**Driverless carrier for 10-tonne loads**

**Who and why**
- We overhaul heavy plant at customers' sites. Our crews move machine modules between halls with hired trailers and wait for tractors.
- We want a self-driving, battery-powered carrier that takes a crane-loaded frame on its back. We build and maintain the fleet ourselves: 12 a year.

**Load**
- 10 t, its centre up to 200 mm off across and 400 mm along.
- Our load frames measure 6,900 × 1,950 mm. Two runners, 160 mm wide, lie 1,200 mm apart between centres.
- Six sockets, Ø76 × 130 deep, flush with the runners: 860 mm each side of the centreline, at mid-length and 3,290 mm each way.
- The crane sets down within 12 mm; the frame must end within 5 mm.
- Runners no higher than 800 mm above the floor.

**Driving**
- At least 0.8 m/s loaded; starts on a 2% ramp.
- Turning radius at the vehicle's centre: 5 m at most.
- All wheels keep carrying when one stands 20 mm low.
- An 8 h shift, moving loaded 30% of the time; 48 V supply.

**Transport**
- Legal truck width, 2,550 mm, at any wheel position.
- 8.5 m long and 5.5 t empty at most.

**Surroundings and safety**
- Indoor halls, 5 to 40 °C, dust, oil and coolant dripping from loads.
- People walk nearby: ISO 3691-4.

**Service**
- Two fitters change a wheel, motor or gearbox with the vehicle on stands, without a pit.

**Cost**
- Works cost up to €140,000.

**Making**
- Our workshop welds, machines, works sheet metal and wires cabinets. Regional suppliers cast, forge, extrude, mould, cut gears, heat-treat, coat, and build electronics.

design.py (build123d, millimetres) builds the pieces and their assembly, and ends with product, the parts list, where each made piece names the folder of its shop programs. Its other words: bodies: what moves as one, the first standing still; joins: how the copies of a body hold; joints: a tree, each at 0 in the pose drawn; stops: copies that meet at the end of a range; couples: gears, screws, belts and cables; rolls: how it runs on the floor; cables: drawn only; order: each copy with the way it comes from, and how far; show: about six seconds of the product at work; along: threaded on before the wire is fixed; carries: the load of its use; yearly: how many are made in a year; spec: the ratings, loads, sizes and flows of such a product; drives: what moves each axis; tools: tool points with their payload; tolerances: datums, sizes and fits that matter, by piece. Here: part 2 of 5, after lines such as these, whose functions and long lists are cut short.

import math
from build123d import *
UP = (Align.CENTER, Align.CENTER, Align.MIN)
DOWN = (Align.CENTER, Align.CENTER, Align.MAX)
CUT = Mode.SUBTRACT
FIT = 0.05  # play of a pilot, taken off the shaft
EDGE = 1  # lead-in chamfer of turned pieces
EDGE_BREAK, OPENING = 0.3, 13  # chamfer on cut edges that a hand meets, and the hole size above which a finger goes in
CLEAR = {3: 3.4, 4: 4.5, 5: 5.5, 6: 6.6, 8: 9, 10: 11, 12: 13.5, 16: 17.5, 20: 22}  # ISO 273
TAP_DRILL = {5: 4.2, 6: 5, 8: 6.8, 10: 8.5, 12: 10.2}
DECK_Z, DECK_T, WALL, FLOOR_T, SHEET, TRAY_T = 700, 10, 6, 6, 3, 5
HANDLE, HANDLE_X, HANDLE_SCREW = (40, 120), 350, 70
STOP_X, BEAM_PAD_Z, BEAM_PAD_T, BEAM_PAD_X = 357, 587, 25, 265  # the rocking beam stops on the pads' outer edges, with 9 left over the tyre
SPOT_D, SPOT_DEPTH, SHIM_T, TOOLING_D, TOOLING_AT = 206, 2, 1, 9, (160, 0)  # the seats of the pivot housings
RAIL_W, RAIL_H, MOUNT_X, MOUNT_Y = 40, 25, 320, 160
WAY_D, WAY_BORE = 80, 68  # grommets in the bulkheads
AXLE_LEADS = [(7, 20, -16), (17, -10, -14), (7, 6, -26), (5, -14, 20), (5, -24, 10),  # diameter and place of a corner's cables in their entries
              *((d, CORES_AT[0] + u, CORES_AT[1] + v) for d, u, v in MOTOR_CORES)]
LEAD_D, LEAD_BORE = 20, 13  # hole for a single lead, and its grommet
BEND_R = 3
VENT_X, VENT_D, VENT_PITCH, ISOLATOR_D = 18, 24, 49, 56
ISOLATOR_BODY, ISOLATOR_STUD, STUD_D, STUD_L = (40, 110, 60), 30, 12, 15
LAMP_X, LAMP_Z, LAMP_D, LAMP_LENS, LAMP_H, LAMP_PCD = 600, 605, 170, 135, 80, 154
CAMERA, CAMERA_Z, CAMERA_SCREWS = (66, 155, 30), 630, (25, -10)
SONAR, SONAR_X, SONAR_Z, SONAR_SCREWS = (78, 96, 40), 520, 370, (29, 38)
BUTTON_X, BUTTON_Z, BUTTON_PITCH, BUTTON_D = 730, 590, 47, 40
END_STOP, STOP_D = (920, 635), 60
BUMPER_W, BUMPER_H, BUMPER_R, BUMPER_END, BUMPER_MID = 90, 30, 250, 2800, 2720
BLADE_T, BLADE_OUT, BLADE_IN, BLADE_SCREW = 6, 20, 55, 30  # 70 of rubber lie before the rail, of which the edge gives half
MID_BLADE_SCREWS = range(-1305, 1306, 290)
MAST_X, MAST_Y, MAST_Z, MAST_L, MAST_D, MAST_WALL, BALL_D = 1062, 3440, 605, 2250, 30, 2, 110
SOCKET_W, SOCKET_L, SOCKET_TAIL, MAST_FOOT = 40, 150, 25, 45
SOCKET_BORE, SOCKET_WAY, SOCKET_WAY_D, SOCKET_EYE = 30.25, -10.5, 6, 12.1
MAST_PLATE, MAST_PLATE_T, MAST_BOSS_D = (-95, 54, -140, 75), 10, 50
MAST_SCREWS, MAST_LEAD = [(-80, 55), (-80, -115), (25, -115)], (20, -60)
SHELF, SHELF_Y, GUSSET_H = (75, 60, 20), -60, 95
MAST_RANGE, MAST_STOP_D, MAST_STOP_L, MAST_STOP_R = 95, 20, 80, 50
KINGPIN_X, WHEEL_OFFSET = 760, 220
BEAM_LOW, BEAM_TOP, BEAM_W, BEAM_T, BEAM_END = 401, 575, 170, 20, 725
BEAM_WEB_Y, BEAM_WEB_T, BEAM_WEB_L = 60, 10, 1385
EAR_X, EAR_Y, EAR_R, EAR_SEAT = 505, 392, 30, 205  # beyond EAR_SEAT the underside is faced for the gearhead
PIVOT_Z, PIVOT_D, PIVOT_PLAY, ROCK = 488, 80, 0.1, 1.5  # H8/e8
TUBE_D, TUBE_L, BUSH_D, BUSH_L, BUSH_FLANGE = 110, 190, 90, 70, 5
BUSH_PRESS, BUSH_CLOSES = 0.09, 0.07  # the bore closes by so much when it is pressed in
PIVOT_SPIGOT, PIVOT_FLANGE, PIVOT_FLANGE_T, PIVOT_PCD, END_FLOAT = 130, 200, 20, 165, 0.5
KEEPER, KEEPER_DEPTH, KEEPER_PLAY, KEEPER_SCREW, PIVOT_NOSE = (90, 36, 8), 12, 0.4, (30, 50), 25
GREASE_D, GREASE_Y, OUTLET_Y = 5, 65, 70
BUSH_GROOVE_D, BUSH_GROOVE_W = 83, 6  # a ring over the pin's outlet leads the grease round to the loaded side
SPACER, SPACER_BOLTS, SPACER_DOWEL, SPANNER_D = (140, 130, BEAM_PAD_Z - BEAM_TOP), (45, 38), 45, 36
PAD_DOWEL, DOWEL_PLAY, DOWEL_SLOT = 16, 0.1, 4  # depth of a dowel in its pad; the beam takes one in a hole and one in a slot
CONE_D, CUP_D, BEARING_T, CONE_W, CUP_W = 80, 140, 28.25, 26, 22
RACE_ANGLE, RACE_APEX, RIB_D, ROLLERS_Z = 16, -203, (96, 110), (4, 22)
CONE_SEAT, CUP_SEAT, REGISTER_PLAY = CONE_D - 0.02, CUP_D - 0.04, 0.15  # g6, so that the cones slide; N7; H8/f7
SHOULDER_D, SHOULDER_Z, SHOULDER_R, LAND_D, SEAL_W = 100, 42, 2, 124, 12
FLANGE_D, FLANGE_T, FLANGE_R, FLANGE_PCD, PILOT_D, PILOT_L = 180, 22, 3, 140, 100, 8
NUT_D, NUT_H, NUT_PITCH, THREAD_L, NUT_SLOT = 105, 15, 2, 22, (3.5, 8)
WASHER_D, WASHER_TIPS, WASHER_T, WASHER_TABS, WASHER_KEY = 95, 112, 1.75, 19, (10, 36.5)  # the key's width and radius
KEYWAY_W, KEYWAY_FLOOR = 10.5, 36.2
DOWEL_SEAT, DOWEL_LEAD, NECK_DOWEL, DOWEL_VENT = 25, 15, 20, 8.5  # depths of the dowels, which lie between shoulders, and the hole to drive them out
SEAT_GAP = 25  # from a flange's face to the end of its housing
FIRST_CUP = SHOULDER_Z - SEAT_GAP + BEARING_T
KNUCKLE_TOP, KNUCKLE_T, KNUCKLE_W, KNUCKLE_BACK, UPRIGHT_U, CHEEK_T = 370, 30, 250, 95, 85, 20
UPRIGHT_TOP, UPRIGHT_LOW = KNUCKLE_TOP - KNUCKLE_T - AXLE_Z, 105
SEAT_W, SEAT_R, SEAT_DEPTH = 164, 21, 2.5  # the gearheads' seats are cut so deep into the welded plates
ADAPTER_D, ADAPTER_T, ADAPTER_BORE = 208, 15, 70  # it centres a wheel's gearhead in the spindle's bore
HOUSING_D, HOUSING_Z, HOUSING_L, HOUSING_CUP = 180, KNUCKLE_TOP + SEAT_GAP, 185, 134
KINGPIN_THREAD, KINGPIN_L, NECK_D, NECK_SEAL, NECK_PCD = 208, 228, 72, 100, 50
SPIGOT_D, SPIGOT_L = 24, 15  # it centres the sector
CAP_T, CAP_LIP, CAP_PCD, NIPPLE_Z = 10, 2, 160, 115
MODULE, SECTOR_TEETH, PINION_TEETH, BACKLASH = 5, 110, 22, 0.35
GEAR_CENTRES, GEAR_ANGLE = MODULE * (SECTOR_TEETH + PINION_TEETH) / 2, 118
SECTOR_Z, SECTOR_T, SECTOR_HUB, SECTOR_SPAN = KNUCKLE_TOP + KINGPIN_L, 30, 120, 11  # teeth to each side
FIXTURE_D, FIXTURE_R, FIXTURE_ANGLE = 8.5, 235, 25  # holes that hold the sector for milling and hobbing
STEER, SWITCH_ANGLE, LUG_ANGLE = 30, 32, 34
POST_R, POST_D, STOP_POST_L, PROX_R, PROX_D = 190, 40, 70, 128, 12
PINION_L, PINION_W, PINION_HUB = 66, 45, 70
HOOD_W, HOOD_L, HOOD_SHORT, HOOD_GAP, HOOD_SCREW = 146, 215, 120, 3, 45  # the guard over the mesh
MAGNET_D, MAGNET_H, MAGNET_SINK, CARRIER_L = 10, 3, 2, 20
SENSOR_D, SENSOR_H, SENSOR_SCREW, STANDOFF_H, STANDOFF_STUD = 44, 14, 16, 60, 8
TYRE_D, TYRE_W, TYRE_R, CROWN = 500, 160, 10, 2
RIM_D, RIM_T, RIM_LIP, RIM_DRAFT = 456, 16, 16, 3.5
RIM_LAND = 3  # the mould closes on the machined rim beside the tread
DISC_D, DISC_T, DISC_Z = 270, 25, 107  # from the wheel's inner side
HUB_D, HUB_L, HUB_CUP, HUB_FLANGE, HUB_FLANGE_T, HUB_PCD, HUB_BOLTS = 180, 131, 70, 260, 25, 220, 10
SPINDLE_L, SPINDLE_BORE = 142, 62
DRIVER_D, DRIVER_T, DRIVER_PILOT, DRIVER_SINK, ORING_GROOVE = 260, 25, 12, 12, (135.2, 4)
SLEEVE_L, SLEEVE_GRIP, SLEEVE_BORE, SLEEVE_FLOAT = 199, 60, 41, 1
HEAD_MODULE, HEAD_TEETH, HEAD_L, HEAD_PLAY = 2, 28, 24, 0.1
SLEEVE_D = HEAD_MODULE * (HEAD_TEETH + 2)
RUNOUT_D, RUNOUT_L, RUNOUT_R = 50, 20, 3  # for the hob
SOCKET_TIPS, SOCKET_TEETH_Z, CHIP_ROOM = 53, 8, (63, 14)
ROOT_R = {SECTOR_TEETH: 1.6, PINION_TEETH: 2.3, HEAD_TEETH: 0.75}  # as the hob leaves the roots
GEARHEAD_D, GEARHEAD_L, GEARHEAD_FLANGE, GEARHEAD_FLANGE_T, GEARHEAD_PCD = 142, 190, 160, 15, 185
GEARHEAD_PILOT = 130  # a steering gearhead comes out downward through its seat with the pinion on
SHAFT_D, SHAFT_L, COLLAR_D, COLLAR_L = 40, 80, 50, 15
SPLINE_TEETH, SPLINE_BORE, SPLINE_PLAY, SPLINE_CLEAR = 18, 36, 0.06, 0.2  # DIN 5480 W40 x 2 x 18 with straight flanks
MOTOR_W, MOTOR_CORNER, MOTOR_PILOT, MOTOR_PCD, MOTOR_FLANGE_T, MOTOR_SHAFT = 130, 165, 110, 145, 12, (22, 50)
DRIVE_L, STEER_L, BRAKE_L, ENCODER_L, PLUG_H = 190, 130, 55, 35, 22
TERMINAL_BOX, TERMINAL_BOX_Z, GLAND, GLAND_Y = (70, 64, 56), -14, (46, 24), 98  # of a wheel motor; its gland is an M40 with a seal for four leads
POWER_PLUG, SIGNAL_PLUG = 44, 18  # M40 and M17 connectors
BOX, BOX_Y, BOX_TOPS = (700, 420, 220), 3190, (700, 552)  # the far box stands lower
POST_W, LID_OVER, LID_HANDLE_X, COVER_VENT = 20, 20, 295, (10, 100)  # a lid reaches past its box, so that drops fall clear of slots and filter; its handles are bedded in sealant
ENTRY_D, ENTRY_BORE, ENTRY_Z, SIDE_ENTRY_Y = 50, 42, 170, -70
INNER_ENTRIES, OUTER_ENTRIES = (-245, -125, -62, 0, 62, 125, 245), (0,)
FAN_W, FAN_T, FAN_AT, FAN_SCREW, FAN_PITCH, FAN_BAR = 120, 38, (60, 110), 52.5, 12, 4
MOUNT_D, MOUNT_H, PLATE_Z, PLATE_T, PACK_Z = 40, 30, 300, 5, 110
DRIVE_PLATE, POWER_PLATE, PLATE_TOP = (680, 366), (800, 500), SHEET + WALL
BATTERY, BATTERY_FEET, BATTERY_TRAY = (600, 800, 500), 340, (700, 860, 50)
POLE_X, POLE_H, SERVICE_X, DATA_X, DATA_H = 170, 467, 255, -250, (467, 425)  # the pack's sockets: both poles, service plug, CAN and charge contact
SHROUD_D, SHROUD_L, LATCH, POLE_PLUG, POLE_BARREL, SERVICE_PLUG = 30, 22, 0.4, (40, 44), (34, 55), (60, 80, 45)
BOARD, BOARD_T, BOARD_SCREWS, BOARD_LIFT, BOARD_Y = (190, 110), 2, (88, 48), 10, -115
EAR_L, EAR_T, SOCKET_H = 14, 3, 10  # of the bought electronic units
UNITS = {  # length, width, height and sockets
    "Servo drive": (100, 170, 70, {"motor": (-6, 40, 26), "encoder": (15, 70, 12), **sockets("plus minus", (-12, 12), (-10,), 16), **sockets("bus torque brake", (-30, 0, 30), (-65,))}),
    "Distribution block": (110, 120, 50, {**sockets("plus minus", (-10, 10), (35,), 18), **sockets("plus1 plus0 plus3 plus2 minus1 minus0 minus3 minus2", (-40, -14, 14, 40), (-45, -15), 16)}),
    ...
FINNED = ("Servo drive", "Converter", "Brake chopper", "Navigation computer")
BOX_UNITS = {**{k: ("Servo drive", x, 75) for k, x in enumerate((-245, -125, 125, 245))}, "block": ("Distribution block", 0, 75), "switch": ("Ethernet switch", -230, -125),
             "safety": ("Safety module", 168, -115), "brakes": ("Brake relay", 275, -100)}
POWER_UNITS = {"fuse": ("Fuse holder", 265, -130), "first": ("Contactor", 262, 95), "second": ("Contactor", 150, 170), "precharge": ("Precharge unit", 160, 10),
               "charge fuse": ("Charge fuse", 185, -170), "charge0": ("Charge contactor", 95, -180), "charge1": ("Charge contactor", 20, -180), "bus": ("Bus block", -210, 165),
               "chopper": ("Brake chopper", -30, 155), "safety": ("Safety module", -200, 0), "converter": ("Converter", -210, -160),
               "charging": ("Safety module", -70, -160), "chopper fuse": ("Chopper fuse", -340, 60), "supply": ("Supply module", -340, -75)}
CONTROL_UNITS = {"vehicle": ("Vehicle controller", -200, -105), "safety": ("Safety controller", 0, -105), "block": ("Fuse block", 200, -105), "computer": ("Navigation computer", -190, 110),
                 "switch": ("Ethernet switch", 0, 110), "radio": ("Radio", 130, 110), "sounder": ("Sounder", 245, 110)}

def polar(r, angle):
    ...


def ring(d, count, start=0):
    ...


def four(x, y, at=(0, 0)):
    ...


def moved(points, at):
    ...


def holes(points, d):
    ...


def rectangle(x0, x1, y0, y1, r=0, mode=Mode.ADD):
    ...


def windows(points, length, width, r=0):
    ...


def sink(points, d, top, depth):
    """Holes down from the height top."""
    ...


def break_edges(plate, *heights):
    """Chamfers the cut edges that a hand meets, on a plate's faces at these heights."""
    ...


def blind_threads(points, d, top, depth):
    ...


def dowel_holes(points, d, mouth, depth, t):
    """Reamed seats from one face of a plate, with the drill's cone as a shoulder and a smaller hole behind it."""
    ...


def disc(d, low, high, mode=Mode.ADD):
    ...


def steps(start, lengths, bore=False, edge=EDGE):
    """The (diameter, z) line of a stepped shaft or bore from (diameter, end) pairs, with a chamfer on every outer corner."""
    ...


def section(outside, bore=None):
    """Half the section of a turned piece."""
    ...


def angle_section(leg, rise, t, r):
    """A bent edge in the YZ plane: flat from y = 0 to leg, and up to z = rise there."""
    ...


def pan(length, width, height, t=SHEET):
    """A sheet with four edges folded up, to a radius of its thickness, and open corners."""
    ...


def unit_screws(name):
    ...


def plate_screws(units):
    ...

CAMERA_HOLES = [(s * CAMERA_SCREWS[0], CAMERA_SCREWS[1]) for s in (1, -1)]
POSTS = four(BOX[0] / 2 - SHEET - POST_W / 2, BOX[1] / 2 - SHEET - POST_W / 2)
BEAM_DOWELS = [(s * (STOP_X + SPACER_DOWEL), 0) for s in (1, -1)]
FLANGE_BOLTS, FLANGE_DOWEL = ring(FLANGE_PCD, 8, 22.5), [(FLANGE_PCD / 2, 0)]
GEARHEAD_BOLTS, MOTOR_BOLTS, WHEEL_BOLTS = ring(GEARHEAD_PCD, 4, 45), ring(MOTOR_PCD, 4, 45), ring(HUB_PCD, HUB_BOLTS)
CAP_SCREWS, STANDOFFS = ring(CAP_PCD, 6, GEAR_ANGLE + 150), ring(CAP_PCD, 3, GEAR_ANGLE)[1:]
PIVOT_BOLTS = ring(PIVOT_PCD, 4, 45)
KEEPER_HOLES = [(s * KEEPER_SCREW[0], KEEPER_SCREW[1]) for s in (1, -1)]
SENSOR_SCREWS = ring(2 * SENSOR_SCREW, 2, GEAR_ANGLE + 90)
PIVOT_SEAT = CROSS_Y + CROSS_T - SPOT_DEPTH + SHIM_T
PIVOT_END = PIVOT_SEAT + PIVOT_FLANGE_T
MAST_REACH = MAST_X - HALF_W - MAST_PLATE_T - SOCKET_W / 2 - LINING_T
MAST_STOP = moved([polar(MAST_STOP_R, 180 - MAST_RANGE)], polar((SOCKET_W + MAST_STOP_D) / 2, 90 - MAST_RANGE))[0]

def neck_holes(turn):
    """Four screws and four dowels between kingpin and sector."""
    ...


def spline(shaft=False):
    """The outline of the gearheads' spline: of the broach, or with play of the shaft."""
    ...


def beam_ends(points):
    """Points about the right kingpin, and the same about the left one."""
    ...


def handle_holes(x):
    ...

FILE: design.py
def make_side_bumper_rail():
    with BuildPart() as rail:
        with BuildSketch():
            rectangle(-BLADE_IN, BLADE_OUT, -BUMPER_MID / 2, BUMPER_MID / 2)
            holes([(-BLADE_SCREW, y) for y in MID_BLADE_SCREWS], CLEAR[6])
        extrude(amount=BLADE_T)
        break_edges(rail, 0, BLADE_T)
    return rail.part


# Mast


def make_mast_plate():
    with BuildPart() as plate:
        with BuildSketch():
            rectangle(*MAST_PLATE, 8)
            holes(MAST_SCREWS, CLEAR[6])
            holes([MAST_LEAD], LEAD_D)
            holes([MAST_STOP], MAST_STOP_D + 0.4)
        extrude(amount=MAST_PLATE_T)
    return plate.part


MAST_BOSS = steps(0, [(MAST_BOSS_D, MAST_REACH)]), [(10, 0), (10, MAST_REACH)]


def make_mast_boss():
    with BuildPart() as boss:
        revolve(section(*MAST_BOSS), Axis.Z)
    return boss.part


def make_mast_shelf():
    with BuildPart() as shelf:
        with BuildSketch():
            rectangle(0, SHELF[0], -SHELF[1] / 2, SHELF[1] / 2)
        extrude(amount=SHELF[2])
    return shelf.part


def make_mast_gusset():
    with BuildPart() as gusset:
        with BuildSketch():
            Polygon((0, 0), (0, -GUSSET_H), (6, -GUSSET_H), (SHELF[0] - 5, -6), (SHELF[0] - 5, 0), align=None)
        extrude(amount=WALL)
    return gusset.part


def make_mast_stop():
    with BuildPart() as post:
        disc(MAST_STOP_D, 0, MAST_STOP_L)
    return post.part


SOCKET_DEPTH = SOCKET_L - SOCKET_TAIL - MAST_FOOT


def make_mast_socket():
    with BuildPart() as socket:
        with Locations(Location((SOCKET_TAIL - SOCKET_L, 0, 0), (0, -90, 0))):
            Box(SOCKET_W, SOCKET_W, SOCKET_L, align=DOWN)
            sink([(0, 0)], SOCKET_BORE, 0, SOCKET_DEPTH + 1)
            sink([(0, SOCKET_WAY)], SOCKET_WAY_D, 0, SOCKET_L)
            with Locations((0, 0, -SOCKET_DEPTH - 1)):  # the drill's point
                Cone(0, SOCKET_BORE / 2, 0.3 * SOCKET_BORE, align=DOWN, mode=CUT)
        sink([(0, 0)], SOCKET_EYE, SOCKET_W / 2, SOCKET_W)
    return socket.part


def make_mast_tube():
    with BuildPart() as tube:
        disc(MAST_D, 0, MAST_L)
        disc(MAST_D - 2 * MAST_WALL, 0, MAST_L, CUT)
    return tube.part


# Beams and pivot


HOOD_HOLES = [Location((s * (KINGPIN_X + polar(GEAR_CENTRES, GEAR_ANGLE)[0] + u), s * EAR_Y, BEAM_T / 2), (-90 * s, 0, 0)) for s in (1, -1) for u in (HOOD_SCREW, -HOOD_SCREW)]


def dowel_slot():
    with BuildSketch() as slot:
        with Locations(BEAM_DOWELS[1]):
            SlotCenterToCenter(DOWEL_SLOT, 16 + DOWEL_PLAY)
    return slot.sketch


def make_beam_top(machined=True):
    with BuildPart() as plate:
        with BuildSketch():
            Rectangle(2 * BEAM_END, BEAM_W)
            rectangle(EAR_X, BEAM_END, -EAR_R, EAR_Y, EAR_R)
            rectangle(-BEAM_END, -EAR_X, -EAR_Y, EAR_R, EAR_R)
            holes(beam_ends([(0, 0)]), HOUSING_D)
            holes(beam_ends([polar(GEAR_CENTRES, GEAR_ANGLE)]), GEARHEAD_PILOT)
            holes(beam_ends(moved(GEARHEAD_BOLTS, polar(GEAR_CENTRES, GEAR_ANGLE))), 10)
            holes(beam_ends([polar(POST_R, GEAR_ANGLE)]), POST_D + 0.4)
            holes(beam_ends([polar(PROX_R, GEAR_ANGLE)]), PROX_D)
            for s in (1, -1):
                holes(four(*SPACER_BOLTS, (s * STOP_X, 0)), CLEAR[20])
        extrude(amount=BEAM_T)
        if machined:
            sink(BEAM_DOWELS[:1], 16 + DOWEL_PLAY, BEAM_T, BEAM_T)
            extrude(dowel_slot(), amount=BEAM_T, mode=CUT)
            with BuildSketch():
                rectangle(EAR_X, BEAM_END, EAR_SEAT, EAR_Y)
                rectangle(-BEAM_END, -EAR_X, -EAR_Y, -EAR_SEAT)
            extrude(amount=SEAT_DEPTH, mode=CUT)
            with Locations(*HOOD_HOLES):
                blind_threads([(0, 0)], 6, 0, 12)
    return plate.part


def make_stop_post():
    with BuildPart() as post:
        disc(POST_D, 0, STOP_POST_L)
    return post.part


def make_beam_bottom():
    with BuildPart() as plate:
        with BuildSketch():
            Rectangle(2 * BEAM_END, BEAM_W)
            holes(beam_ends([(0, 0)]), HOUSING_D)
            holes([p for s in (1, -1) for p in four(*SPACER_BOLTS, (s * STOP_X, 0))], SPANNER_D)
        extrude(amount=BEAM_T)
        break_edges(plate, 0, BEAM_T)
    return plate.part


def make_beam_web():
    with BuildPart() as web:
        with BuildSketch():
            Rectangle(BEAM_WEB_L, BEAM_TOP - BEAM_LOW - 2 * BEAM_T)
            holes([(0, 0)], TUBE_D + 0.4)
        extrude(amount=BEAM_WEB_T)
    return web.part


def housing_bore(stock=0):
    seat = CUP_SEAT - 2 * stock
    return steps(0, [(seat, FIRST_CUP - stock), (LAND_D, HOUSING_CUP + stock), (seat, HOUSING_L)], bore=True, edge=EDGE + stock)


KINGPIN_HOUSING = steps(0, [(HOUSING_D, HOUSING_L)]), housing_bore()
NIPPLE = Location((HOUSING_D / 2, 0, NIPPLE_Z), (0, 90, 0))


def make_kingpin_housing():
    with BuildPart() as housing:
        revolve(section(*KINGPIN_HOUSING), Axis.Z)
        blind_threads(CAP_SCREWS, 6, HOUSING_L, 17)
        with Locations(NIPPLE):
            sink([(0, 0)], 10, 0, HOUSING_D / 4)  # tapped M10 x 1
    return housing.part


PIVOT_TUBE = steps(-TUBE_L / 2, [(TUBE_D, TUBE_L / 2)]), steps(-TUBE_L / 2, [(BUSH_D, TUBE_L / 2)], bore=True)


def make_pivot_tube():
    with BuildPart() as tube:
        revolve(section(*PIVOT_TUBE), Axis.Z)
    return tube.part


PIVOT_BUSH = steps(BUSH_FLANGE - BUSH_L, [(BUSH_D + BUSH_PRESS, 0), (TUBE_D, BUSH_FLANGE)]), steps(BUSH_FLANGE - BUSH_L, [(PIVOT_D + BUSH_CLOSES, BUSH_FLANGE)], bore=True)
BUSH_GROOVE_Z = [OUTLET_Y - TUBE_L / 2 + s * BUSH_GROOVE_W / 2 for s in (-1, 1)]


def make_pivot_bush():
    with BuildPart() as bush:
        revolve(section(*PIVOT_BUSH), Axis.Z)
        disc(BUSH_GROOVE_D, *BUSH_GROOVE_Z, CUT)
    return bush.part


PIVOT_NECK = PIVOT_SEAT - TUBE_L / 2 - BUSH_FLANGE - END_FLOAT
PIVOT_HOUSING = steps(-PIVOT_NECK, [(PIVOT_SPIGOT - FIT, 0), (PIVOT_FLANGE, PIVOT_FLANGE_T)]), steps(-PIVOT_NECK, [(PIVOT_D, PIVOT_FLANGE_T)], bore=True)


def make_pivot_housing():
    with BuildPart() as housing:
        revolve(section(*PIVOT_HOUSING), Axis.Z)
        sink(PIVOT_BOLTS, CLEAR[12], PIVOT_FLANGE_T, PIVOT_FLANGE_T)
        blind_threads(KEEPER_HOLES, 8, PIVOT_FLANGE_T, 14)
    return housing.part


def make_pivot_shim():  # chosen at assembly, from 0.5 to 1.5, to set the beam's end float
    with BuildPart() as shim:
        with BuildSketch():
            Circle(PIVOT_FLANGE / 2)
            holes([(0, 0)], PIVOT_SPIGOT + 1)
            holes(PIVOT_BOLTS, CLEAR[12])
        extrude(amount=SHIM_T)
    return shim.part


def make_pivot_pin():
    top = PIVOT_END + PIVOT_NOSE
    with BuildPart() as pin:
        revolve(section(steps(-PIVOT_END, [(PIVOT_D - PIVOT_PLAY, top)])), Axis.Z)
        with Locations((0, PIVOT_D - KEEPER_DEPTH, PIVOT_END - KEEPER_PLAY)):
            Box(PIVOT_D, PIVOT_D, KEEPER[2] + 2 * KEEPER_PLAY, align=UP, mode=CUT)
        disc(TAP_DRILL[10] + 0.5, GREASE_Y - 3, top, CUT)  # a grease way from each end, tapped M10 x 1
        disc(TAP_DRILL[10] + 0.5, -PIVOT_END, 3 - GREASE_Y, CUT)
        disc(10, top - 10, top, CUT)
        disc(10, -PIVOT_END, 10 - PIVOT_END, CUT)
        with Locations(*[Location((0, 0, s * OUTLET_Y), (-90, 0, 0)) for s in (1, -1)]):
            Cylinder(GREASE_D / 2, PIVOT_D, align=UP, mode=CUT)
    return pin.part


def make_keeper_plate():
    with BuildPart() as keeper:
        with BuildSketch():
            low = PIVOT_D / 2 - KEEPER_DEPTH + KEEPER_PLAY
            rectangle(-KEEPER[0] / 2, KEEPER[0] / 2, low, low + KEEPER[1], 4)
            holes(KEEPER_HOLES, CLEAR[8])
        extrude(amount=KEEPER[2])
    return keeper.part


def make_beam_spacer():
    with BuildPart() as spacer:
        Box(*SPACER, align=UP)
        sink(four(*SPACER_BOLTS), CLEAR[20], SPACER[2], SPACER[2])
        sink([(SPACER_DOWEL, 0)], 16.5, SPACER[2], SPACER[2])
    return spacer.part


# Knuckle and steering

FLANGE_SINK = (26, 17)  # counterbore for M16


def flange_seat():
    """Pilot bore, counterbores and dowel hole for a kingpin or spindle, whose flange lies on z = 0."""
    sink([(0, 0)], PILOT_D, KNUCKLE_T, KNUCKLE_T)
    sink(FLANGE_BOLTS, CLEAR[16], KNUCKLE_T, KNUCKLE_T)
    sink(FLANGE_BOLTS, FLANGE_SINK[0], KNUCKLE_T, FLANGE_SINK[1])
    dowel_holes(FLANGE_DOWEL, 12, 0, DOWEL_SEAT, KNUCKLE_T)


def make_knuckle_top():
    with BuildPart() as plate:
        with BuildSketch():
            rectangle(-KNUCKLE_BACK, UPRIGHT_U + KNUCKLE_T, -KNUCKLE_W / 2, KNUCKLE_W / 2)
        extrude(amount=KNUCKLE_T)
        break_edges(plate, 0, KNUCKLE_T)
        flange_seat()
    return plate.part


def adapter_seat():
    with BuildSketch() as seat:
        RectangleRounded(SEAT_W, SEAT_W, SEAT_R)
    return seat.sketch


def make_knuckle_upright():
    with BuildPart() as plate:
        with BuildSketch():
            rectangle(-KNUCKLE_W / 2, KNUCKLE_W / 2, -UPRIGHT_LOW, UPRIGHT_TOP)
        extrude(amount=KNUCKLE_T + SEAT_DEPTH)
        break_edges(plate, 0, KNUCKLE_T + SEAT_DEPTH)
        extrude(adapter_seat().translate((0, 0, KNUCKLE_T)), amount=SEAT_DEPTH, mode=CUT)
        flange_seat()
        sink(GEARHEAD_BOLTS, 10, KNUCKLE_T, KNUCKLE_T)
    return plate.part


GEARHEAD_ADAPTER = (steps(-PILOT_L, [(PILOT_D - FIT, 0), (ADAPTER_D, ADAPTER_T)]),
                    steps(-PILOT_L, [(ADAPTER_BORE, ADAPTER_T - PILOT_L - 1), (GEARHEAD_PILOT, ADAPTER_T)], bore=True))


def make_gearhead_adapter():  # the gearhead's screws pass through it, and it covers the spindle's
    with BuildPart() as adapter:
        revolve(section(*GEARHEAD_ADAPTER), Axis.Z)
        Box(GEARHEAD_FLANGE, GEARHEAD_FLANGE, 2 * ADAPTER_T, mode=Mode.INTERSECT)
        sink(GEARHEAD_BOLTS, CLEAR[10], ADAPTER_T, ADAPTER_T)
    return adapter.part


def make_knuckle_cheek():
    face = UPRIGHT_U - SEAT_DEPTH
    with BuildPart() as cheek:
        with BuildSketch():
            Polygon((-KNUCKLE_BACK, UPRIGHT_TOP), (-KNUCKLE_BACK, UPRIGHT_TOP - 40), (face - 40, -UPRIGHT_LOW), (face, -UPRIGHT_LOW), (face, UPRIGHT_TOP), align=None)
        extrude(amount=CHEEK_T)
    return cheek.part


STUB = [(PILOT_D - FIT, 0), (FLANGE_D, FLANGE_T), (SHOULDER_D, SHOULDER_Z)]
KINGPIN = steps(-PILOT_L, STUB + [(CONE_SEAT, KINGPIN_THREAD - THREAD_L), (CONE_D, KINGPIN_THREAD), (NECK_D, KINGPIN_L), (SPIGOT_D - FIT, KINGPIN_L + SPIGOT_L)]), None
SPINDLE = steps(-PILOT_L, STUB + [(CONE_SEAT, SPINDLE_L - THREAD_L), (CONE_D, SPINDLE_L)]), steps(-PILOT_L, [(SPINDLE_BORE, SPINDLE_L)], bore=True)


def stub(lines, thread_end):
    """What kingpin and spindle share: the radii at flange and shoulder, the keyway for the tab washer and the holes of the flange."""
    with BuildPart() as shaft:
        revolve(section(*lines), Axis.Z)
        for d, z, r in ((SHOULDER_D, FLANGE_T, FLANGE_R), (CONE_SEAT, SHOULDER_Z, SHOULDER_R)):
            fillet(shaft.edges().filter_by(GeomType.CIRCLE).filter_by(lambda e: abs(e.radius - d / 2) + abs(e.arc_center.Z - z) < 0.01), r)
        with BuildSketch(Plane.XZ.offset(-KEYWAY_FLOOR)):
            with Locations((0, thread_end)):
                SlotCenterToCenter(2 * THREAD_L, KEYWAY_W, rotation=90)
        extrude(amount=-CONE_D / 2, mode=CUT)
        sink(FLANGE_BOLTS, 16, FLANGE_T, FLANGE_T)
        sink(FLANGE_DOWEL, 12, DOWEL_LEAD + 1, DOWEL_LEAD + 1)
    return shaft.part


def make_kingpin():
    screws, dowels = neck_holes(GEAR_ANGLE)
    with BuildPart() as pin:
        add(stub(KINGPIN, KINGPIN_THREAD))
        blind_threads(screws, 12, KINGPIN_L, 26)
        sink(dowels, 12, KINGPIN_L, NECK_DOWEL)
    return pin.part


def make_spindle():
    return stub(SPINDLE, SPINDLE_L)


KINGPIN_CAP = steps(-CAP_LIP, [(CUP_D - REGISTER_PLAY, 0), (HOUSING_D, CAP_T)], edge=0.5), steps(-CAP_LIP, [(NECK_SEAL - 10, 0), (NECK_SEAL, CAP_T)], bore=True, edge=0.5)


def make_kingpin_cap():
    with BuildPart() as cap:
        revolve(section(*KINGPIN_CAP), Axis.Z)
        sink(CAP_SCREWS, CLEAR[6], CAP_T, CAP_T)
        sink(STANDOFFS, 6, CAP_T, CAP_T)
    return cap.part


def half_angle(module, teeth, play, r):
    """Half the angle of an involute gap of 20 degrees at the radius r."""
    pitch = module * teeth / 2
    base = pitch * math.cos(math.radians(20))
    involute = lambda at: math.tan(math.acos(base / at)) - math.acos(base / at)
    return math.degrees((math.pi * module + play) / (4 * pitch) + involute(r) - involute(pitch))


def tooth_gaps(teeth, which, module=MODULE, play=BACKLASH):
    """Gap 0 lies on +x."""
    pitch = module * teeth / 2
    base, root, tip = pitch * math.cos(math.radians(20)), pitch - 1.25 * module, pitch + 1.1 * module
    half = lambda r: half_angle(module, teeth, play, r)
    start = max(base, root)
    radii = [start + (tip - start) * k / 6 for k in range(7)]
    with BuildSketch() as gap:
        with BuildLine():
            for s in (1, -1):
                Spline(*[polar(r, s * half(r)) for r in radii])
                if root < start:
                    Line(polar(root, s * half(start)), polar(start, s * half(start)))
            ThreePointArc(polar(root, half(start)), (root, 0), polar(root, -half(start)))
            Line(polar(tip, half(tip)), polar(tip, -half(tip)))
        make_face()
        fillet([v for v in gap.vertices() if math.hypot(v.X, v.Y) < root + 0.01], ROOT_R[teeth])
    return [gap.sketch.rotate(Axis.Z, 360 * k / teeth) for k in which]


def sector_blank():
    tip, half = MODULE * (SECTOR_TEETH + 2) / 2, 360 * (SECTOR_SPAN + 0.6) / SECTOR_TEETH
    heel = half + math.degrees(math.acos(SECTOR_HUB / 2 / tip))
    with BuildSketch() as blank:
        with BuildLine():
            ThreePointArc(polar(tip, -half), (tip, 0), polar(tip, half))
            ThreePointArc(polar(SECTOR_HUB / 2, heel), (-SECTOR_HUB / 2, 0), polar(SECTOR_HUB / 2, -heel))
            for s in (1, -1):
                Line(polar(tip, s * half), polar(SECTOR_HUB / 2, s * heel))
        make_face()
        for r, angle, width in ((POST_R, LUG_ANGLE, POST_D + 2), (PROX_R, SWITCH_ANGLE - 4, PROX_D + 10)):
            SlotArc(CenterArc((0, 0), r, -angle, 2 * angle), width, mode=CUT)
    return blank.sketch


FIXTURE_HOLES = [polar(FIXTURE_R, s * FIXTURE_ANGLE) for s in (1, -1)]


def make_steering_sector():
    screws, dowels = neck_holes(0)
    with BuildPart() as sector:
        extrude(sector_blank(), amount=SECTOR_T)
        extrude(Compound(tooth_gaps(SECTOR_TEETH, range(-SECTOR_SPAN, SECTOR_SPAN + 1))).faces(), amount=SECTOR_T, dir=(0, 0, 1), mode=CUT)
        sink(screws, CLEAR[12], SECTOR_T, SECTOR_T)
        sink(screws, 20, SECTOR_T, 13)
        sink(dowels, 12, SECTOR_T, SECTOR_T)  # reamed together with the kingpin
        sink(FIXTURE_HOLES, FIXTURE_D, SECTOR_T, SECTOR_T)
        disc(SPIGOT_D, 0, SECTOR_T, CUT)
    return sector.part


MAGNET_CARRIER = [(SPIGOT_D - 0.1, 0), (SPIGOT_D - 0.1, CARRIER_L - EDGE), (SPIGOT_D - 0.1 - 2 * EDGE, CARRIER_L)], None


def make_magnet_carrier():  # it holds the magnet clear of the steel
    with BuildPart() as carrier:
        revolve(section(*MAGNET_CARRIER), Axis.Z)
        sink([(0, 0)], MAGNET_D + 0.1, CARRIER_L, MAGNET_SINK)
    return carrier.part


def spline_hole(length):
    with BuildSketch() as outline:
        Polygon(*spline(), align=None)
    return extrude(outline.sketch, amount=length, mode=Mode.PRIVATE)


PINION = steps(0, [(PINION_HUB, PINION_L - PINION_W), (MODULE * (PINION_TEETH + 2), PINION_L)]), steps(0, [(SPLINE_BORE, PINION_L)], bore=True)


def make_steering_pinion():
    with BuildPart() as pinion:
        revolve(section(*PINION), Axis.Z)
        extrude(Compound(tooth_gaps(PINION_TEETH, range(PINION_TEETH))).faces(), amount=PINION_L, dir=(0, 0, 1), mode=CUT)
        add(spline_hole(PINION_L), mode=CUT)
    return pinion.part


def make_pinion_washer():
    with BuildPart() as washer:
        disc(PINION_HUB - 10, 0, WALL)
        disc(CLEAR[12], 0, WALL, CUT)
    return washer.part


HOOD_H = SEAT_DEPTH + COLLAR_L + PINION_L + HOOD_GAP + SHEET  # from the underside of the beam's top plate


def make_gear_guard():  # its back lies on z = 0, and y is up
    bend, low = SHEET + BEND_R, BEAM_T + HOOD_GAP
    with BuildPart() as hood:
        extrude(angle_section(HOOD_H, HOOD_L, SHEET, BEND_R), amount=HOOD_W / 2 - bend, both=True)
        for turn, length in ((90, HOOD_L), (270, HOOD_SHORT)):  # the sector passes the short side
            side = angle_section(HOOD_W / 2, length, SHEET, BEND_R).rotate(Axis.Z, turn)
            extrude(side.translate((0, low, 0)), amount=HOOD_H - bend - low, dir=(0, 1, 0))
        with BuildSketch():
            for s in (1, -1):  # bend reliefs
                rectangle(*sorted((s * (HOOD_W / 2 - 2 * bend), s * HOOD_W / 2)), 0, low)
        extrude(amount=SHEET, mode=CUT)
        sink([(s * HOOD_SCREW, BEAM_T / 2) for s in (1, -1)], CLEAR[6], SHEET, SHEET)
        with BuildSketch(Plane.XZ.offset(-HOOD_H)):
            with Locations((0, SHEET + EAR_Y - polar(GEAR_CENTRES, GEAR_ANGLE)[1])):
                Circle(PINION_HUB / 2 - 2)
        extrude(amount=SHEET, mode=CUT)
    return hood.part


def make_encoder_plate():
    with BuildPart() as plate:
        with BuildSketch():
            Circle(SENSOR_D / 2 + 4)
            with Locations(*STANDOFFS):
                Circle(10)
            Polygon(polar(SENSOR_D / 2, GEAR_ANGLE + 45), *STANDOFFS, polar(SENSOR_D / 2, GEAR_ANGLE - 45), align=None)
            holes(STANDOFFS, CLEAR[6])
            holes(SENSOR_SCREWS, CLEAR[4])
        extrude(amount=SHEET)
    return plate.part


# Wheel

HUB_FACE = WHEEL_OFFSET - TYRE_W / 2 + DISC_Z - (UPRIGHT_U + KNUCKLE_T + SEAT_GAP)
HUB = (steps(0, [(HUB_D, HUB_FACE - HUB_FLANGE_T), (HUB_FLANGE, HUB_FACE), (HUB_D - REGISTER_PLAY, HUB_L)]),
       steps(0, [(CUP_SEAT, FIRST_CUP), (LAND_D, HUB_CUP), (CUP_SEAT, HUB_L)], bore=True))

def make_wheel_hub():
    with BuildPart() as hub:
        revolve(section(*HUB), Axis.Z)
        sink(WHEEL_BOLTS, 16, HUB_FACE, HUB_FLANGE_T)
    return hub.part


def wheel_section(stock=0):
    """Half the section of the cast core; stock lies on the faces that are machined, and then rim and bore have draft."""
    rim, face, back, bore = RIM_D / 2, DISC_Z + DISC_T, DISC_Z - stock, HUB_D / 2 - stock
    wall, machined = rim - RIM_T, [(d / 2, z) for d, z in steps(0, [(RIM_D, TYRE_W)], edge=EDGE_BREAK)]
    outside = [(rim + stock - 1, 0), (rim + stock - 1 + RIM_DRAFT, face), (rim + stock - 2 + RIM_DRAFT, TYRE_W)] if stock else machined
    with BuildSketch(Plane.XZ) as half:
        Polygon((bore + stock / 3, back), (DISC_D / 2 - 3, back), (DISC_D / 2, DISC_Z), (wall - RIM_DRAFT, face), (wall, 0), *outside,
                (rim - RIM_LIP, TYRE_W), (DISC_D / 2, face), (DISC_D / 2 - 3, face + stock), (bore + stock / 10, face + stock), (bore, face), align=None)
        fillet(half.vertices().sort_by_distance((wall - RIM_DRAFT, face))[0], 10)
    return half.sketch


def make_wheel_core():
    with BuildPart() as core:
        revolve(wheel_section(), Axis.Z)
        sink(WHEEL_BOLTS, CLEAR[16], TYRE_W, TYRE_W)
    return core.part


def make_tyre():  # polyurethane rubber, 92 Shore A
    tread, low, high = TYRE_D / 2, RIM_LAND, TYRE_W - RIM_LAND
    with BuildPart() as tyre:
        with BuildSketch(Plane.XZ) as half:
            with BuildLine():
                Polyline((tread - CROWN, low), (RIM_D / 2, low), (RIM_D / 2, high), (tread - CROWN, high))
                ThreePointArc((tread - CROWN, low), (tread, TYRE_W / 2), (tread - CROWN, high))
            make_face()
            fillet(half.vertices().group_by(Axis.X)[-1], TYRE_R)
        revolve(axis=Axis.Z)
    return tyre.part


DRIVE_FLANGE = steps(-DRIVER_PILOT, [(CUP_D - REGISTER_PLAY, 0), (DRIVER_D, DRIVER_T)]), None
SLEEVE_SOCKET = steps(-DRIVER_PILOT, [(SOCKET_TIPS, CHIP_ROOM[1])], bore=True)[:-2] + [(SOCKET_TIPS, CHIP_ROOM[1])]


def socket_teeth():
    """The outline of the broach for the sleeve's teeth; each flank is three chords of the involute."""
    tip = SLEEVE_D / 2 + 0.3
    radii = [SOCKET_TIPS / 2 - 0.1 + (tip + 0.1 - SOCKET_TIPS / 2) * k / 3 for k in range(4)]
    flank = [(r, half_angle(HEAD_MODULE, HEAD_TEETH, -HEAD_PLAY, r)) for r in radii]
    tooth = [(r, -half) for r, half in flank[::-1]] + flank
    return [polar(r, half + 360 * k / HEAD_TEETH) for k in range(HEAD_TEETH) for r, half in tooth]


def make_drive_flange():
    with BuildPart() as flange:
        revolve(section(*DRIVE_FLANGE), Axis.Z)
        low = -(DRIVER_PILOT + ORING_GROOVE[1]) / 2
        revolve(section([(CUP_D + 2, low), (CUP_D + 2, low + ORING_GROOVE[1])], [(ORING_GROOVE[0], low), (ORING_GROOVE[0], low + ORING_GROOVE[1])]), Axis.Z, mode=CUT)
        revolve(section(SLEEVE_SOCKET), Axis.Z, mode=CUT)
        disc(CHIP_ROOM[0], SOCKET_TEETH_Z, CHIP_ROOM[1], CUT)
        with BuildSketch(Plane.XY.offset(-DRIVER_PILOT)):
            Polygon(*socket_teeth(), align=None)
        extrude(amount=DRIVER_PILOT + SOCKET_TEETH_Z, mode=CUT)
        sink(WHEEL_BOLTS, CLEAR[16], DRIVER_T, DRIVER_T)
        sink(WHEEL_BOLTS, FLANGE_SINK[0], DRIVER_T, DRIVER_SINK)
    return flange.part


DRIVE_SLEEVE = steps(0, [(SLEEVE_D, SLEEVE_L)]), steps(0, [(SPLINE_BORE, SLEEVE_GRIP), (SLEEVE_BORE, SLEEVE_L)], bore=True)
HEAD_Z = SLEEVE_L - HEAD_L


def make_drive_sleeve():
    with BuildPart() as sleeve:
        revolve(section(*DRIVE_SLEEVE), Axis.Z)
        with BuildSketch(Plane.XZ):
            rectangle(RUNOUT_D / 2, SLEEVE_D, HEAD_Z - RUNOUT_L, HEAD_Z, RUNOUT_R)
        revolve(axis=Axis.Z, mode=CUT)
        gaps = Compound(tooth_gaps(HEAD_TEETH, range(HEAD_TEETH), HEAD_MODULE, HEAD_PLAY)).translate((0, 0, HEAD_Z - RUNOUT_R))
        extrude(gaps.faces(), amount=HEAD_L + RUNOUT_R, dir=(0, 0, 1), mode=CUT)
        add(spline_hole(SLEEVE_L), mode=CUT)
    return sleeve.part


# Boxes and plates


def make_drive_box():
    length, width, height = BOX
    with BuildPart() as box:
        add(pan(*BOX))
        sink(four(MOUNT_X, MOUNT_Y), CLEAR[8], SHEET, SHEET)
        for y, entries in ((-width / 2, INNER_ENTRIES), (width / 2 - SHEET, OUTER_ENTRIES)):
            with BuildSketch(Plane.XZ.offset(y)):
                with Locations(*[(x, ENTRY_Z) for x in entries]):
                    Circle(ENTRY_D / 2)
            extrude(amount=SHEET, mode=CUT)
        with BuildSketch(Plane.YZ):
            with Locations((SIDE_ENTRY_Y, ENTRY_Z)):
                Circle(ENTRY_D / 2)
        extrude(amount=length / 2, both=True, mode=CUT)
        for x in (-length / 2, length / 2 - SHEET):  # air enters through the fan's wall, whose slots keep fingers from the blades, and leaves opposite
            with BuildSketch(Plane.YZ.offset(x)):
                with Locations(FAN_AT):
                    Circle(FAN_W / 2 - 3)
                    with GridLocations(0, FAN_PITCH, 1, FAN_W // FAN_PITCH - 1):
                        Rectangle(FAN_W, FAN_BAR, mode=CUT)
            extrude(amount=SHEET, mode=CUT)
        with BuildSketch(Plane.YZ.offset(-length / 2)):
            with Locations(*four(FAN_SCREW, FAN_SCREW, FAN_AT)):
                Circle(CLEAR[4] / 2)
        extrude(amount=SHEET, mode=CUT)
    return box.part


POST_L = BOX[2] - SHEET - BEND_R


def make_box_post():
    with BuildPart() as post:
        Box(POST_W, POST_W, POST_L, align=UP)
        blind_threads([(0, 0)], 6, POST_L, 14)
    return post.part


def make_box_lid():
    with BuildPart() as lid:
        with BuildSketch():
            RectangleRounded(*(v + 2 * LID_OVER for v in BOX[:2]), 3)
            handle_holes(LID_HANDLE_X)
            holes(POSTS, CLEAR[6])
        extrude(amount=SHEET)
        break_edges(lid, 0, SHEET)
    return lid.part


def mounting_plate(size, units, board):
    with BuildPart() as plate:
        with BuildSketch():
            RectangleRounded(*size, 10)
            holes(plate_screws(units), 5)
            holes(four(MOUNT_X, MOUNT_Y), CLEAR[8])
            if board:
                holes(four(*BOARD_SCREWS), 4)
        extrude(amount=PLATE_T)
    return plate.part


def make_drive_plate():
    with BuildPart() as plate:
        with BuildSketch():
            RectangleRounded(*DRIVE_PLATE, 10)
            windows([(-BOX[0] / 2, FAN_AT[0])], 2 * (FAN_T + 8), FAN_W + 10, 6)  # it lifts out past the fan
            holes(plate_screws(BOX_UNITS), 5)
            holes(four(*BOARD_SCREWS, (0, BOARD_Y)), 4)
            holes(four(MOUNT_X, MOUNT_Y), CLEAR[8])
        extrude(amount=WALL)
    return plate.part


def make_power_plate():
    return mounting_plate(POWER_PLATE, POWER_UNITS, board=True)


def make_control_plate():
    return mounting_plate(BOX[:2], CONTROL_UNITS, board=False)


def make_battery_tray():
    with BuildPart() as tray:
        add(pan(*BATTERY_TRAY))
        sink(four(MOUNT_X, BATTERY_FEET), CLEAR[8], SHEET, SHEET)
    return tray.part


def make_io_board():
    with BuildPart() as board:
        with BuildSketch():
            Rectangle(*BOARD)
            holes(four(*BOARD_SCREWS), 4.3)
        extrude(amount=BOARD_T)
    return board.part


# Bought parts

CAP_HEADS = {4: (7, 3), 5: (8.5, 4), 6: (10, 5), 8: (13, 6), 10: (16, 8), 12: (18, 10), 16: (24, 14), 20: (30, 17)}  # ISO 4762: head, key
BUTTON_HEADS = {3: (5.7, 2), 5: (9.5, 3), 6: (10.5, 4)}  # ISO 7380


def key_socket(across, top, depth):
    with BuildSketch(Plane.XY.offset(top)) as hexagon:
        RegularPolygon(across / 2, 6, major_radius=False)
    return extrude(hexagon.sketch, amount=-depth, mode=Mode.PRIVATE)


def make_cap_screw(d, length):
    head, key = CAP_HEADS[d]
    with BuildPart() as screw:
        revolve(section([(d - 1.2, -length), (d, 0.6 - length), (d, 0), (head, 0), (head, 0.9 * d), (head - 0.2 * d, d)]), Axis.Z)
        add(key_socket(key, d, 0.55 * d), mode=CUT)
    return screw.part


def make_button_screw(d, length):
    head, key = BUTTON_HEADS[d]
    with BuildPart() as screw:
        revolve(section([(d - 1.2, -length), (d, 0.6 - length), (d, 0), (head, 0), (head, 0.08 * d), (0.85 * head, 0.27 * d), (1.25 * key, 0.55 * d)]), Axis.Z)
        add(key_socket(key, 0.55 * d, 0.35 * d), mode=CUT)
    return screw.part


def make_dowel(d, length, edge=None):
    with BuildPart() as dowel:
        revolve(section(steps(0, [(d, length)], edge=edge or d / 10)), Axis.Z)
    return dowel.part


def make_ring(d, bore, height):
    with BuildPart() as sleeve:
        disc(d, 0, height)
        disc(bore, 0, height, CUT)
    return sleeve.part


def make_panel_nut():
    with BuildPart() as nut:
        with BuildSketch():
            RegularPolygon(13.5, 6, major_radius=False)
            Circle(11, mode=CUT)
        extrude(amount=5)
    return nut.part


def make_lock_nut():  # ISO 10511, M4
    with BuildPart() as nut:
        with BuildSketch():
            RegularPolygon(3.5, 6, major_radius=False)
        extrude(amount=2.9)
        disc(6.8, 0, 5)
        disc(4, 0, 5, CUT)
    return nut.part


def make_bearing_cup():
    slope = math.tan(math.radians(RACE_ANGLE))
    with BuildPart() as cup:
        revolve(section([(CUP_D - 4, 0), (CUP_D, 2), (CUP_D, CUP_W)], [(0.1 + 2 * (z - RACE_APEX) * slope, z) for z in (0, CUP_W)]), Axis.Z)
    return cup.part


def make_bearing_cone():  # rollers and cage are drawn as one ring
    front, (low, high) = BEARING_T - CONE_W, ROLLERS_Z
    rollers = [(2 * (z - RACE_APEX) * math.tan(math.radians(RACE_ANGLE)), z) for z in ROLLERS_Z]
    with BuildPart() as cone:
        revolve(section([(RIB_D[0], front), (RIB_D[0], low + 3), *rollers, (RIB_D[1], high + 2), (RIB_D[1], BEARING_T)],
                        [(CONE_D, front), (CONE_D, BEARING_T - 2.5), (CONE_D + 5, BEARING_T)]), Axis.Z)
    return cone.part


def make_lip_seal(bore, d, width):
    with BuildPart() as seal:
        revolve(section([(d, 0), (d, width), (d - 5, width), (d - 5, 3), (bore + 7, 3), (bore + 6, width - 2)], [(bore + 3, 0), (bore, width - 5), (bore, width - 2)]), Axis.Z)
    return seal.part


def make_bearing_nut():
    with BuildPart() as nut:
        revolve(section([(NUT_D - 10, 0), (NUT_D, 3), (NUT_D, NUT_H)], [(CONE_D, 0), (CONE_D, NUT_H)]), Axis.Z)
        with PolarLocations(NUT_D / 2, 4):
            Box(2 * NUT_SLOT[0], NUT_SLOT[1], NUT_H, align=UP, mode=CUT)
    return nut.part


def make_tab_washer():  # one tab is bent up into a slot of the nut; the others are drawn flat
    width, bent = NUT_SLOT[1] - 0.5, NUT_D / 2 - NUT_SLOT[0] + 0.2
    with BuildPart() as washer:
        with BuildSketch():
            Circle(WASHER_D / 2)
            with Locations(*[Rot(0, 0, 360 * k / WASHER_TABS) for k in range(1, WASHER_TABS)]):
                Rectangle(WASHER_TIPS / 2, width, align=(Align.MIN, Align.CENTER))
            rectangle(0, bent, -width / 2, width / 2)
            Circle(CONE_D / 2 + 0.1, mode=CUT)
            rectangle(-WASHER_KEY[0] / 2, WASHER_KEY[0] / 2, WASHER_KEY[1], CONE_D / 2 + 1)
        extrude(amount=WASHER_T)
        with BuildSketch():
            rectangle(bent, bent + WASHER_T, -width / 2, width / 2)
        extrude(amount=NUT_H / 2)
    return washer.part


def make_standoff():
    with BuildPart() as post:
        with BuildSketch():
            RegularPolygon(5, 6, major_radius=False)
        extrude(amount=STANDOFF_H)
        disc(6, -STANDOFF_STUD, 0)
        sink([(0, 0)], 6, STANDOFF_H, 12)
    return post.part


def make_o_ring():
    with BuildPart() as seal:
        Torus(138 / 2, 3 / 2)
    return seal.part


def motor_flange(low, high):
    with BuildSketch(Plane.XY.offset(low)) as outline:
        Rectangle(MOTOR_W, MOTOR_W)
        Circle(MOTOR_CORNER / 2, mode=Mode.INTERSECT)
    return extrude(outline.sketch, amount=high - low, mode=Mode.PRIVATE)


CARRIER_END = 65 - GEARHEAD_L


def make_gearhead_case():  # the output face lies on z = 0
    with BuildPart() as case:
        with BuildSketch():
            RectangleRounded(GEARHEAD_FLANGE, GEARHEAD_FLANGE, 10)
            holes(GEARHEAD_BOLTS, CLEAR[10])
        extrude(amount=-GEARHEAD_FLANGE_T)
        disc(GEARHEAD_PILOT - FIT, 0, PILOT_L)
        disc(GEARHEAD_D, 25 - GEARHEAD_L, 0)
        add(motor_flange(-GEARHEAD_L, 25 - GEARHEAD_L))
        disc(COLLAR_D + 0.1, -GEARHEAD_L, PILOT_L, CUT)
        disc(GEARHEAD_D - 22, CARRIER_END, -20, CUT)
        disc(COLLAR_D + 12.1, CARRIER_END - 12.1, CARRIER_END, CUT)
        disc(MOTOR_PILOT, -GEARHEAD_L, 6 - GEARHEAD_L, CUT)
        sink(MOTOR_BOLTS, 8, 18 - GEARHEAD_L, 18)
    return case.part


def make_gearhead_output():
    with BuildPart() as output:
        revolve(section([(GEARHEAD_D - 24, CARRIER_END + 0.1), (GEARHEAD_D - 24, -20.1), (COLLAR_D, -20.1), (COLLAR_D, COLLAR_L), (SPLINE_BORE - 2, COLLAR_L),
                         (SPLINE_BORE - 2, SHAFT_L)]), Axis.Z)
        with BuildSketch(Plane.XY.offset(COLLAR_L)):
            Polygon(*spline(shaft=True), align=None)
        extrude(amount=SHAFT_L - COLLAR_L - 2)
        disc(21, CARRIER_END, CARRIER_END + 31, CUT)
        disc(12, SHAFT_L - 28, SHAFT_L, CUT)
    return output.part


def make_gearhead_input():
    with BuildPart() as sun:
        disc(COLLAR_D, 8 - GEARHEAD_L, CARRIER_END)
        disc(COLLAR_D + 12, CARRIER_END - 12, CARRIER_END)
        disc(20, CARRIER_END, CARRIER_END + 30)
        disc(MOTOR_SHAFT[0], -GEARHEAD_L, MOTOR_SHAFT[1] - GEARHEAD_L + 1, CUT)
        with Locations((MOTOR_SHAFT[0] / 2, 0, -GEARHEAD_L)):
            Box(5.6, 6, MOTOR_SHAFT[1], align=UP, mode=CUT)
    return sun.part


def plug(radius, z, d, back):
    """A motor's connector on its +y side: angled to the back, or straight."""
    with BuildPart() as body:
        with Locations(Location((0, radius - 2, z), (-90, 0, 0))):
            Cylinder(d / 2, PLUG_H + 2 + back * d / 2, align=UP)
        if back:
            with Locations((0, radius + PLUG_H, z)):
                Cylinder(d / 2 - 1, 25, align=DOWN)
    return body.part


def make_stator(length, terminal_box):  # the flange lies on z = 0
    with BuildPart() as stator:
        add(motor_flange(-MOTOR_FLANGE_T, 0))
        disc(MOTOR_PILOT - FIT, 0, 5)
        with BuildSketch():
            RegularPolygon(MOTOR_W / 2 - 1, 8, major_radius=False, rotation=22.5)
        extrude(amount=-length)
        if terminal_box:
            with Locations((0, GLAND_Y - 7, TERMINAL_BOX_Z)):
                Box(*TERMINAL_BOX, align=DOWN)
            with Locations((0, GLAND_Y, TERMINAL_BOX_Z - TERMINAL_BOX[2])):
                Cylinder(GLAND[0] / 2, GLAND[1], align=DOWN)
        else:
            add(plug(MOTOR_W / 2 - 6, 45 - length, POWER_PLUG, False))
        sink(MOTOR_BOLTS, CLEAR[8], 0, MOTOR_FLANGE_T)
        disc(25.1, -length, 5, CUT)
        disc(72, 20 - length, -20, CUT)
    return stator.part


def make_rotor(length):
    with BuildPart() as rotor:
        disc(MOTOR_SHAFT[0], 0, MOTOR_SHAFT[1])
        with Locations((MOTOR_SHAFT[0] / 2, 0, 12)):
            Box(5, 6, 34, align=UP)
        disc(25, -length - BRAKE_L, 5)
        disc(70.5, 20.2 - length, -20.2)
        disc(10, -length - BRAKE_L - 20, 0)
    return rotor.part


def make_motor_brake():
    with BuildPart() as brake:
        revolve(section(steps(-BRAKE_L, [(MOTOR_W - 6, -14), (MOTOR_W - 16, -9), (MOTOR_W - 6, 0)]), [(26, -BRAKE_L), (26, 0)]), Axis.Z)
    return brake.part


def make_motor_encoder(back):
    with BuildPart() as cap:
        revolve(section(steps(-ENCODER_L, [(90, 0)], edge=3)), Axis.Z)
        add(plug(44, -ENCODER_L / 2, SIGNAL_PLUG, back))
        disc(10.5, -21, 0, CUT)
    return cap.part


def make_angle_sensor():
    with BuildPart() as sensor:
        disc(SENSOR_D, -SENSOR_H, 0)
        sink(SENSOR_SCREWS, 4, 0, 8)
    return sensor.part


def make_proximity_switch():
    with BuildPart() as switch:
        disc(PROX_D, -60, 0)
        with BuildSketch(Plane.XY.offset(-45)):
            RegularPolygon(8.5, 6, major_radius=False)
        extrude(amount=4)
    return switch.part


def make_grease_nipple():
    with BuildPart() as nipple:
        revolve(section([(10, -5.5), (10, 0), (6, 4), (4.5, 7), (6.5, 9), (4, 12)]), Axis.Z)
        with BuildSketch():
            RegularPolygon(5.5, 6, major_radius=False)
        extrude(amount=4)
    return nipple.part


def make_rubber_mount():
    with BuildPart() as mount:
        disc(MOUNT_D, 0, MOUNT_H)
        disc(8, -23, 0)
        sink([(0, 0)], 8, MOUNT_H, 8)
    return mount.part


def make_grommet(d, bore, t):
    with BuildPart() as grommet:
        revolve(section([(d + 8, -3), (d + 8, 0), (d, 0), (d, t), (d + min(4, d / 10), t), (d, t + 3)], [(bore, -3), (bore, t + 3)]), Axis.Z)
    return grommet.part


def make_cable_entry(t):  # it grips each cable of a corner
    with BuildPart() as entry:
        add(make_grommet(WAY_D, WAY_BORE, t))
        disc(WAY_BORE + 2, -3, t + 3)
        for d, u, v in AXLE_LEADS:
            sink([(u, v)], d + 0.2, t + 3, t + 6)
    return entry.part


def make_unit(name):
    length, width, height, ports = UNITS[name]
    with BuildPart() as unit:
        Box(length, width, height, align=UP)
        chamfer(unit.edges().group_by(Axis.Z)[-1], 2)
        Box(length, width + 2 * EAR_L, EAR_T, align=UP)
        sink(unit_screws(name), CLEAR[5], EAR_T, EAR_T)
        for x, y, d in ports.values():
            with Locations((x, y, height)):
                Cylinder(d / 2, SOCKET_H, align=UP)
        if name in FINNED:
            with Locations(*[(s * length / 2, 0, z) for s in (1, -1) for z in range(12, height - 8, 10)]):
                Box(12, width, 5, mode=CUT)
    return unit.part


def pack_socket(x, z):
    """A place on the battery's inner end."""
    return Location((x, BATTERY[1] / 2, z), (-90, 0, 0))


POLES, SERVICE_SOCKET = [pack_socket(POLE_X, POLE_H) * Rot(0, 0, 180), pack_socket(-POLE_X, POLE_H)], pack_socket(SERVICE_X, POLE_H - 20)
DATA_SOCKETS = [pack_socket(DATA_X, z) for z in DATA_H]


def shroud(play=0):
    """Half the section of the insulating collar round a contact, with the bead on which its plug latches."""
    d, bead = SHROUD_D + play, SHROUD_L / 2
    return section([(d, 0), (d, bead), (d + 2 * LATCH + play, bead), (d, bead + 4), (d, SHROUD_L + play)])


def make_battery():
    length, width, height = BATTERY
    with BuildPart() as pack:
        Box(length, width, height, align=UP)
        with Locations((0, 0, height)):
            with GridLocations(140, 185, 4, 4):
                Box(125, 170, 15, align=UP)
        for s in (1, -1):  # lifting eyes
            with BuildSketch(Plane.YZ.offset(s * (length / 2 - 10))):
                with Locations((0, height + 12)):
                    RectangleRounded(60, 40, 15)
                    Circle(10, mode=CUT)
            extrude(amount=4, both=True)
        with Locations((0, BATTERY_FEET, 0), (0, -BATTERY_FEET, 0)):
            Box(2 * MOUNT_X + 36, 60, 8, align=UP)
        sink(four(MOUNT_X, BATTERY_FEET), CLEAR[8], 8, 8)
        collar = revolve(shroud(), Axis.Z, mode=Mode.PRIVATE)
        with Locations(*POLES, SERVICE_SOCKET):
            add(collar)
        with Locations(*DATA_SOCKETS):
            Cylinder(8, SHROUD_L, align=UP)
    return pack.part


def make_pole_plug():  # its cable leaves toward +x
    d, height = POLE_PLUG
    with BuildPart() as angled:
        revolve(section([(d, 0), (d, height - 3), (d - 6, height)]), Axis.Z)
        with Locations(Location((0, 0, height / 2), (0, 90, 0))):
            Cylinder(POLE_BARREL[0] / 2, POLE_BARREL[1], align=UP)
        revolve(shroud(0.1), Axis.Z, mode=CUT)
    return angled.part


def make_service_plug():
    width, length, height = SERVICE_PLUG
    with BuildPart() as link:
        with BuildSketch():
            RectangleRounded(width, length, 8)
        extrude(amount=height)
        with BuildSketch(Plane.YZ):  # its grip
            with Locations((0, height)):
                RectangleRounded(length - 4, 50, 10)
                RectangleRounded(length - 20, 34, 4, mode=CUT)
        extrude(amount=8, both=True)
        revolve(shroud(0.1), Axis.Z, mode=CUT)
    return link.part


def make_fan():
    with BuildPart() as fan:
        Box(FAN_W, FAN_W, FAN_T, align=UP)
        disc(FAN_W - 6, 0, FAN_T, CUT)
        disc(50, 0, FAN_T)
        with Locations(*[Rot(0, 0, 360 * k / 7) * Location((40, 0, FAN_T / 2), (40, 0, 0)) for k in range(7)]):
            Box(36, 32, 2)
        with Locations(*four(FAN_SCREW + 4, FAN_SCREW + 4)):
            with Locations((0, 0, 4)):
                Box(20, 20, FAN_T, align=UP, mode=CUT)
        sink(four(FAN_SCREW, FAN_SCREW), CLEAR[4], 4, 4)
    return fan.part


def make_handle():
    with BuildPart() as handle:
        with BuildSketch():
            RectangleRounded(HANDLE[0] + 16, 2 * HANDLE_SCREW + 16, 8)
        extrude(amount=2)
        with BuildSketch():
            RectangleRounded(HANDLE[0] - 1, HANDLE[1] - 1, 6)
        extrude(amount=-18)
        with BuildSketch(Plane.XY.offset(2)):
            RectangleRounded(HANDLE[0] - 5, HANDLE[1] - 5, 4)
        extrude(amount=-18, mode=CUT)
        sink([(0, HANDLE_SCREW), (0, -HANDLE_SCREW)], CLEAR[3], 2, 2)
    return handle.part


STEM = 40  # the M22 body of a panel fitting, behind its collar


def make_panel_fitting(outline):
    with BuildPart() as fitting:
        revolve(section([(22, -STEM), (22, 0), *outline]), Axis.Z)
    return fitting.part


def make_button():
    return make_panel_fitting([(BUTTON_D, 0), (BUTTON_D, 9), (BUTTON_D - 4, 12), (BUTTON_D - 8, 12), (BUTTON_D - 10, 15)])


def make_stop_button():
    return make_panel_fitting([(36, 0), (36, 12), (STOP_D, 14), (STOP_D, 22), (STOP_D - 10, 28), (STOP_D - 34, 32)])


def make_corner_lamp():
    return make_panel_fitting([(36, 0), (36, 10), (31, 18), (18, 24)])


def make_photo_sensor():
    return make_panel_fitting([(56, 0), (56, 14), (46, 18), (46, 26)])


def make_sensor_lens():
    with BuildPart() as lens:
        revolve(section([(42, 26), (42, 44), (32, 52)]), Axis.Z)
    return lens.part


def make_panel_knob():
    with BuildPart() as knob:
        revolve(section([(22, -12), (22, 0), (44, 0), (44, 5), (24, 7), (24, 14)]), Axis.Z)
        with Locations((0, 0, 14)):
            Box(16, 56, 14, align=UP)
    return knob.part


def make_isolator():
    with BuildPart() as switch:
        revolve(section([(22, -STEM), (22, 0), (ISOLATOR_D, 0), (ISOLATOR_D, 12), (40, 16), (40, 22)]), Axis.Z)
        with Locations((0, 0, 22)):
            Box(14, 52, 20, align=UP)
    return switch.part


def make_isolator_body():
    with BuildPart() as body:
        Box(*ISOLATOR_BODY, align=DOWN)
        disc(22, -STEM, 0, CUT)
        with Locations(*[(0, s * ISOLATOR_STUD, -ISOLATOR_BODY[2]) for s in (1, -1)]):
            Cylinder(STUD_D / 2, STUD_L, align=DOWN)
    return body.part


def make_head_lamp():
    with BuildPart() as lamp:
        revolve(section([(LAMP_D, 0), (LAMP_D, 8), (LAMP_LENS + 6, 8), (LAMP_LENS + 6, LAMP_H - 12), (LAMP_LENS + 2, LAMP_H - 8)]), Axis.Z)
        sink(ring(LAMP_PCD, 4), CLEAR[5], 8, 8)
    return lamp.part


def make_lamp_lens():
    with BuildPart() as lens:
        revolve(section([(LAMP_LENS, LAMP_H - 8), (LAMP_LENS, LAMP_H - 3), (LAMP_LENS - 8, LAMP_H)]), Axis.Z)
    return lens.part


def make_sonar():
    width, height, depth = SONAR
    with BuildPart() as sonar:
        with BuildSketch():
            RectangleRounded(width, height, 8)
        extrude(amount=depth - 10)
        sink(four(*SONAR_SCREWS), CLEAR[5], depth, depth)
        sink(four(*SONAR_SCREWS), 12, depth, depth - 24)
        with Locations((0, 17, depth - 10), (0, -17, depth - 10)):
            Cylinder(15, 10, align=UP)
    return sonar.part


def make_camera():
    with BuildPart() as camera:
        with BuildSketch():
            RectangleRounded(*CAMERA[:2], 22)
        extrude(amount=CAMERA[2] - 10)
        sink(CAMERA_HOLES, CLEAR[4], CAMERA[2], CAMERA[2])
        with Locations((0, -4, CAMERA[2] - 10)):
            Cylinder(12, 6, align=UP)
    return camera.part


def make_camera_lens(d, length):
    with BuildPart() as lens:
        revolve(section([(d, 0), (d, length - 4), (d - 10, length)]), Axis.Z)
    return lens.part
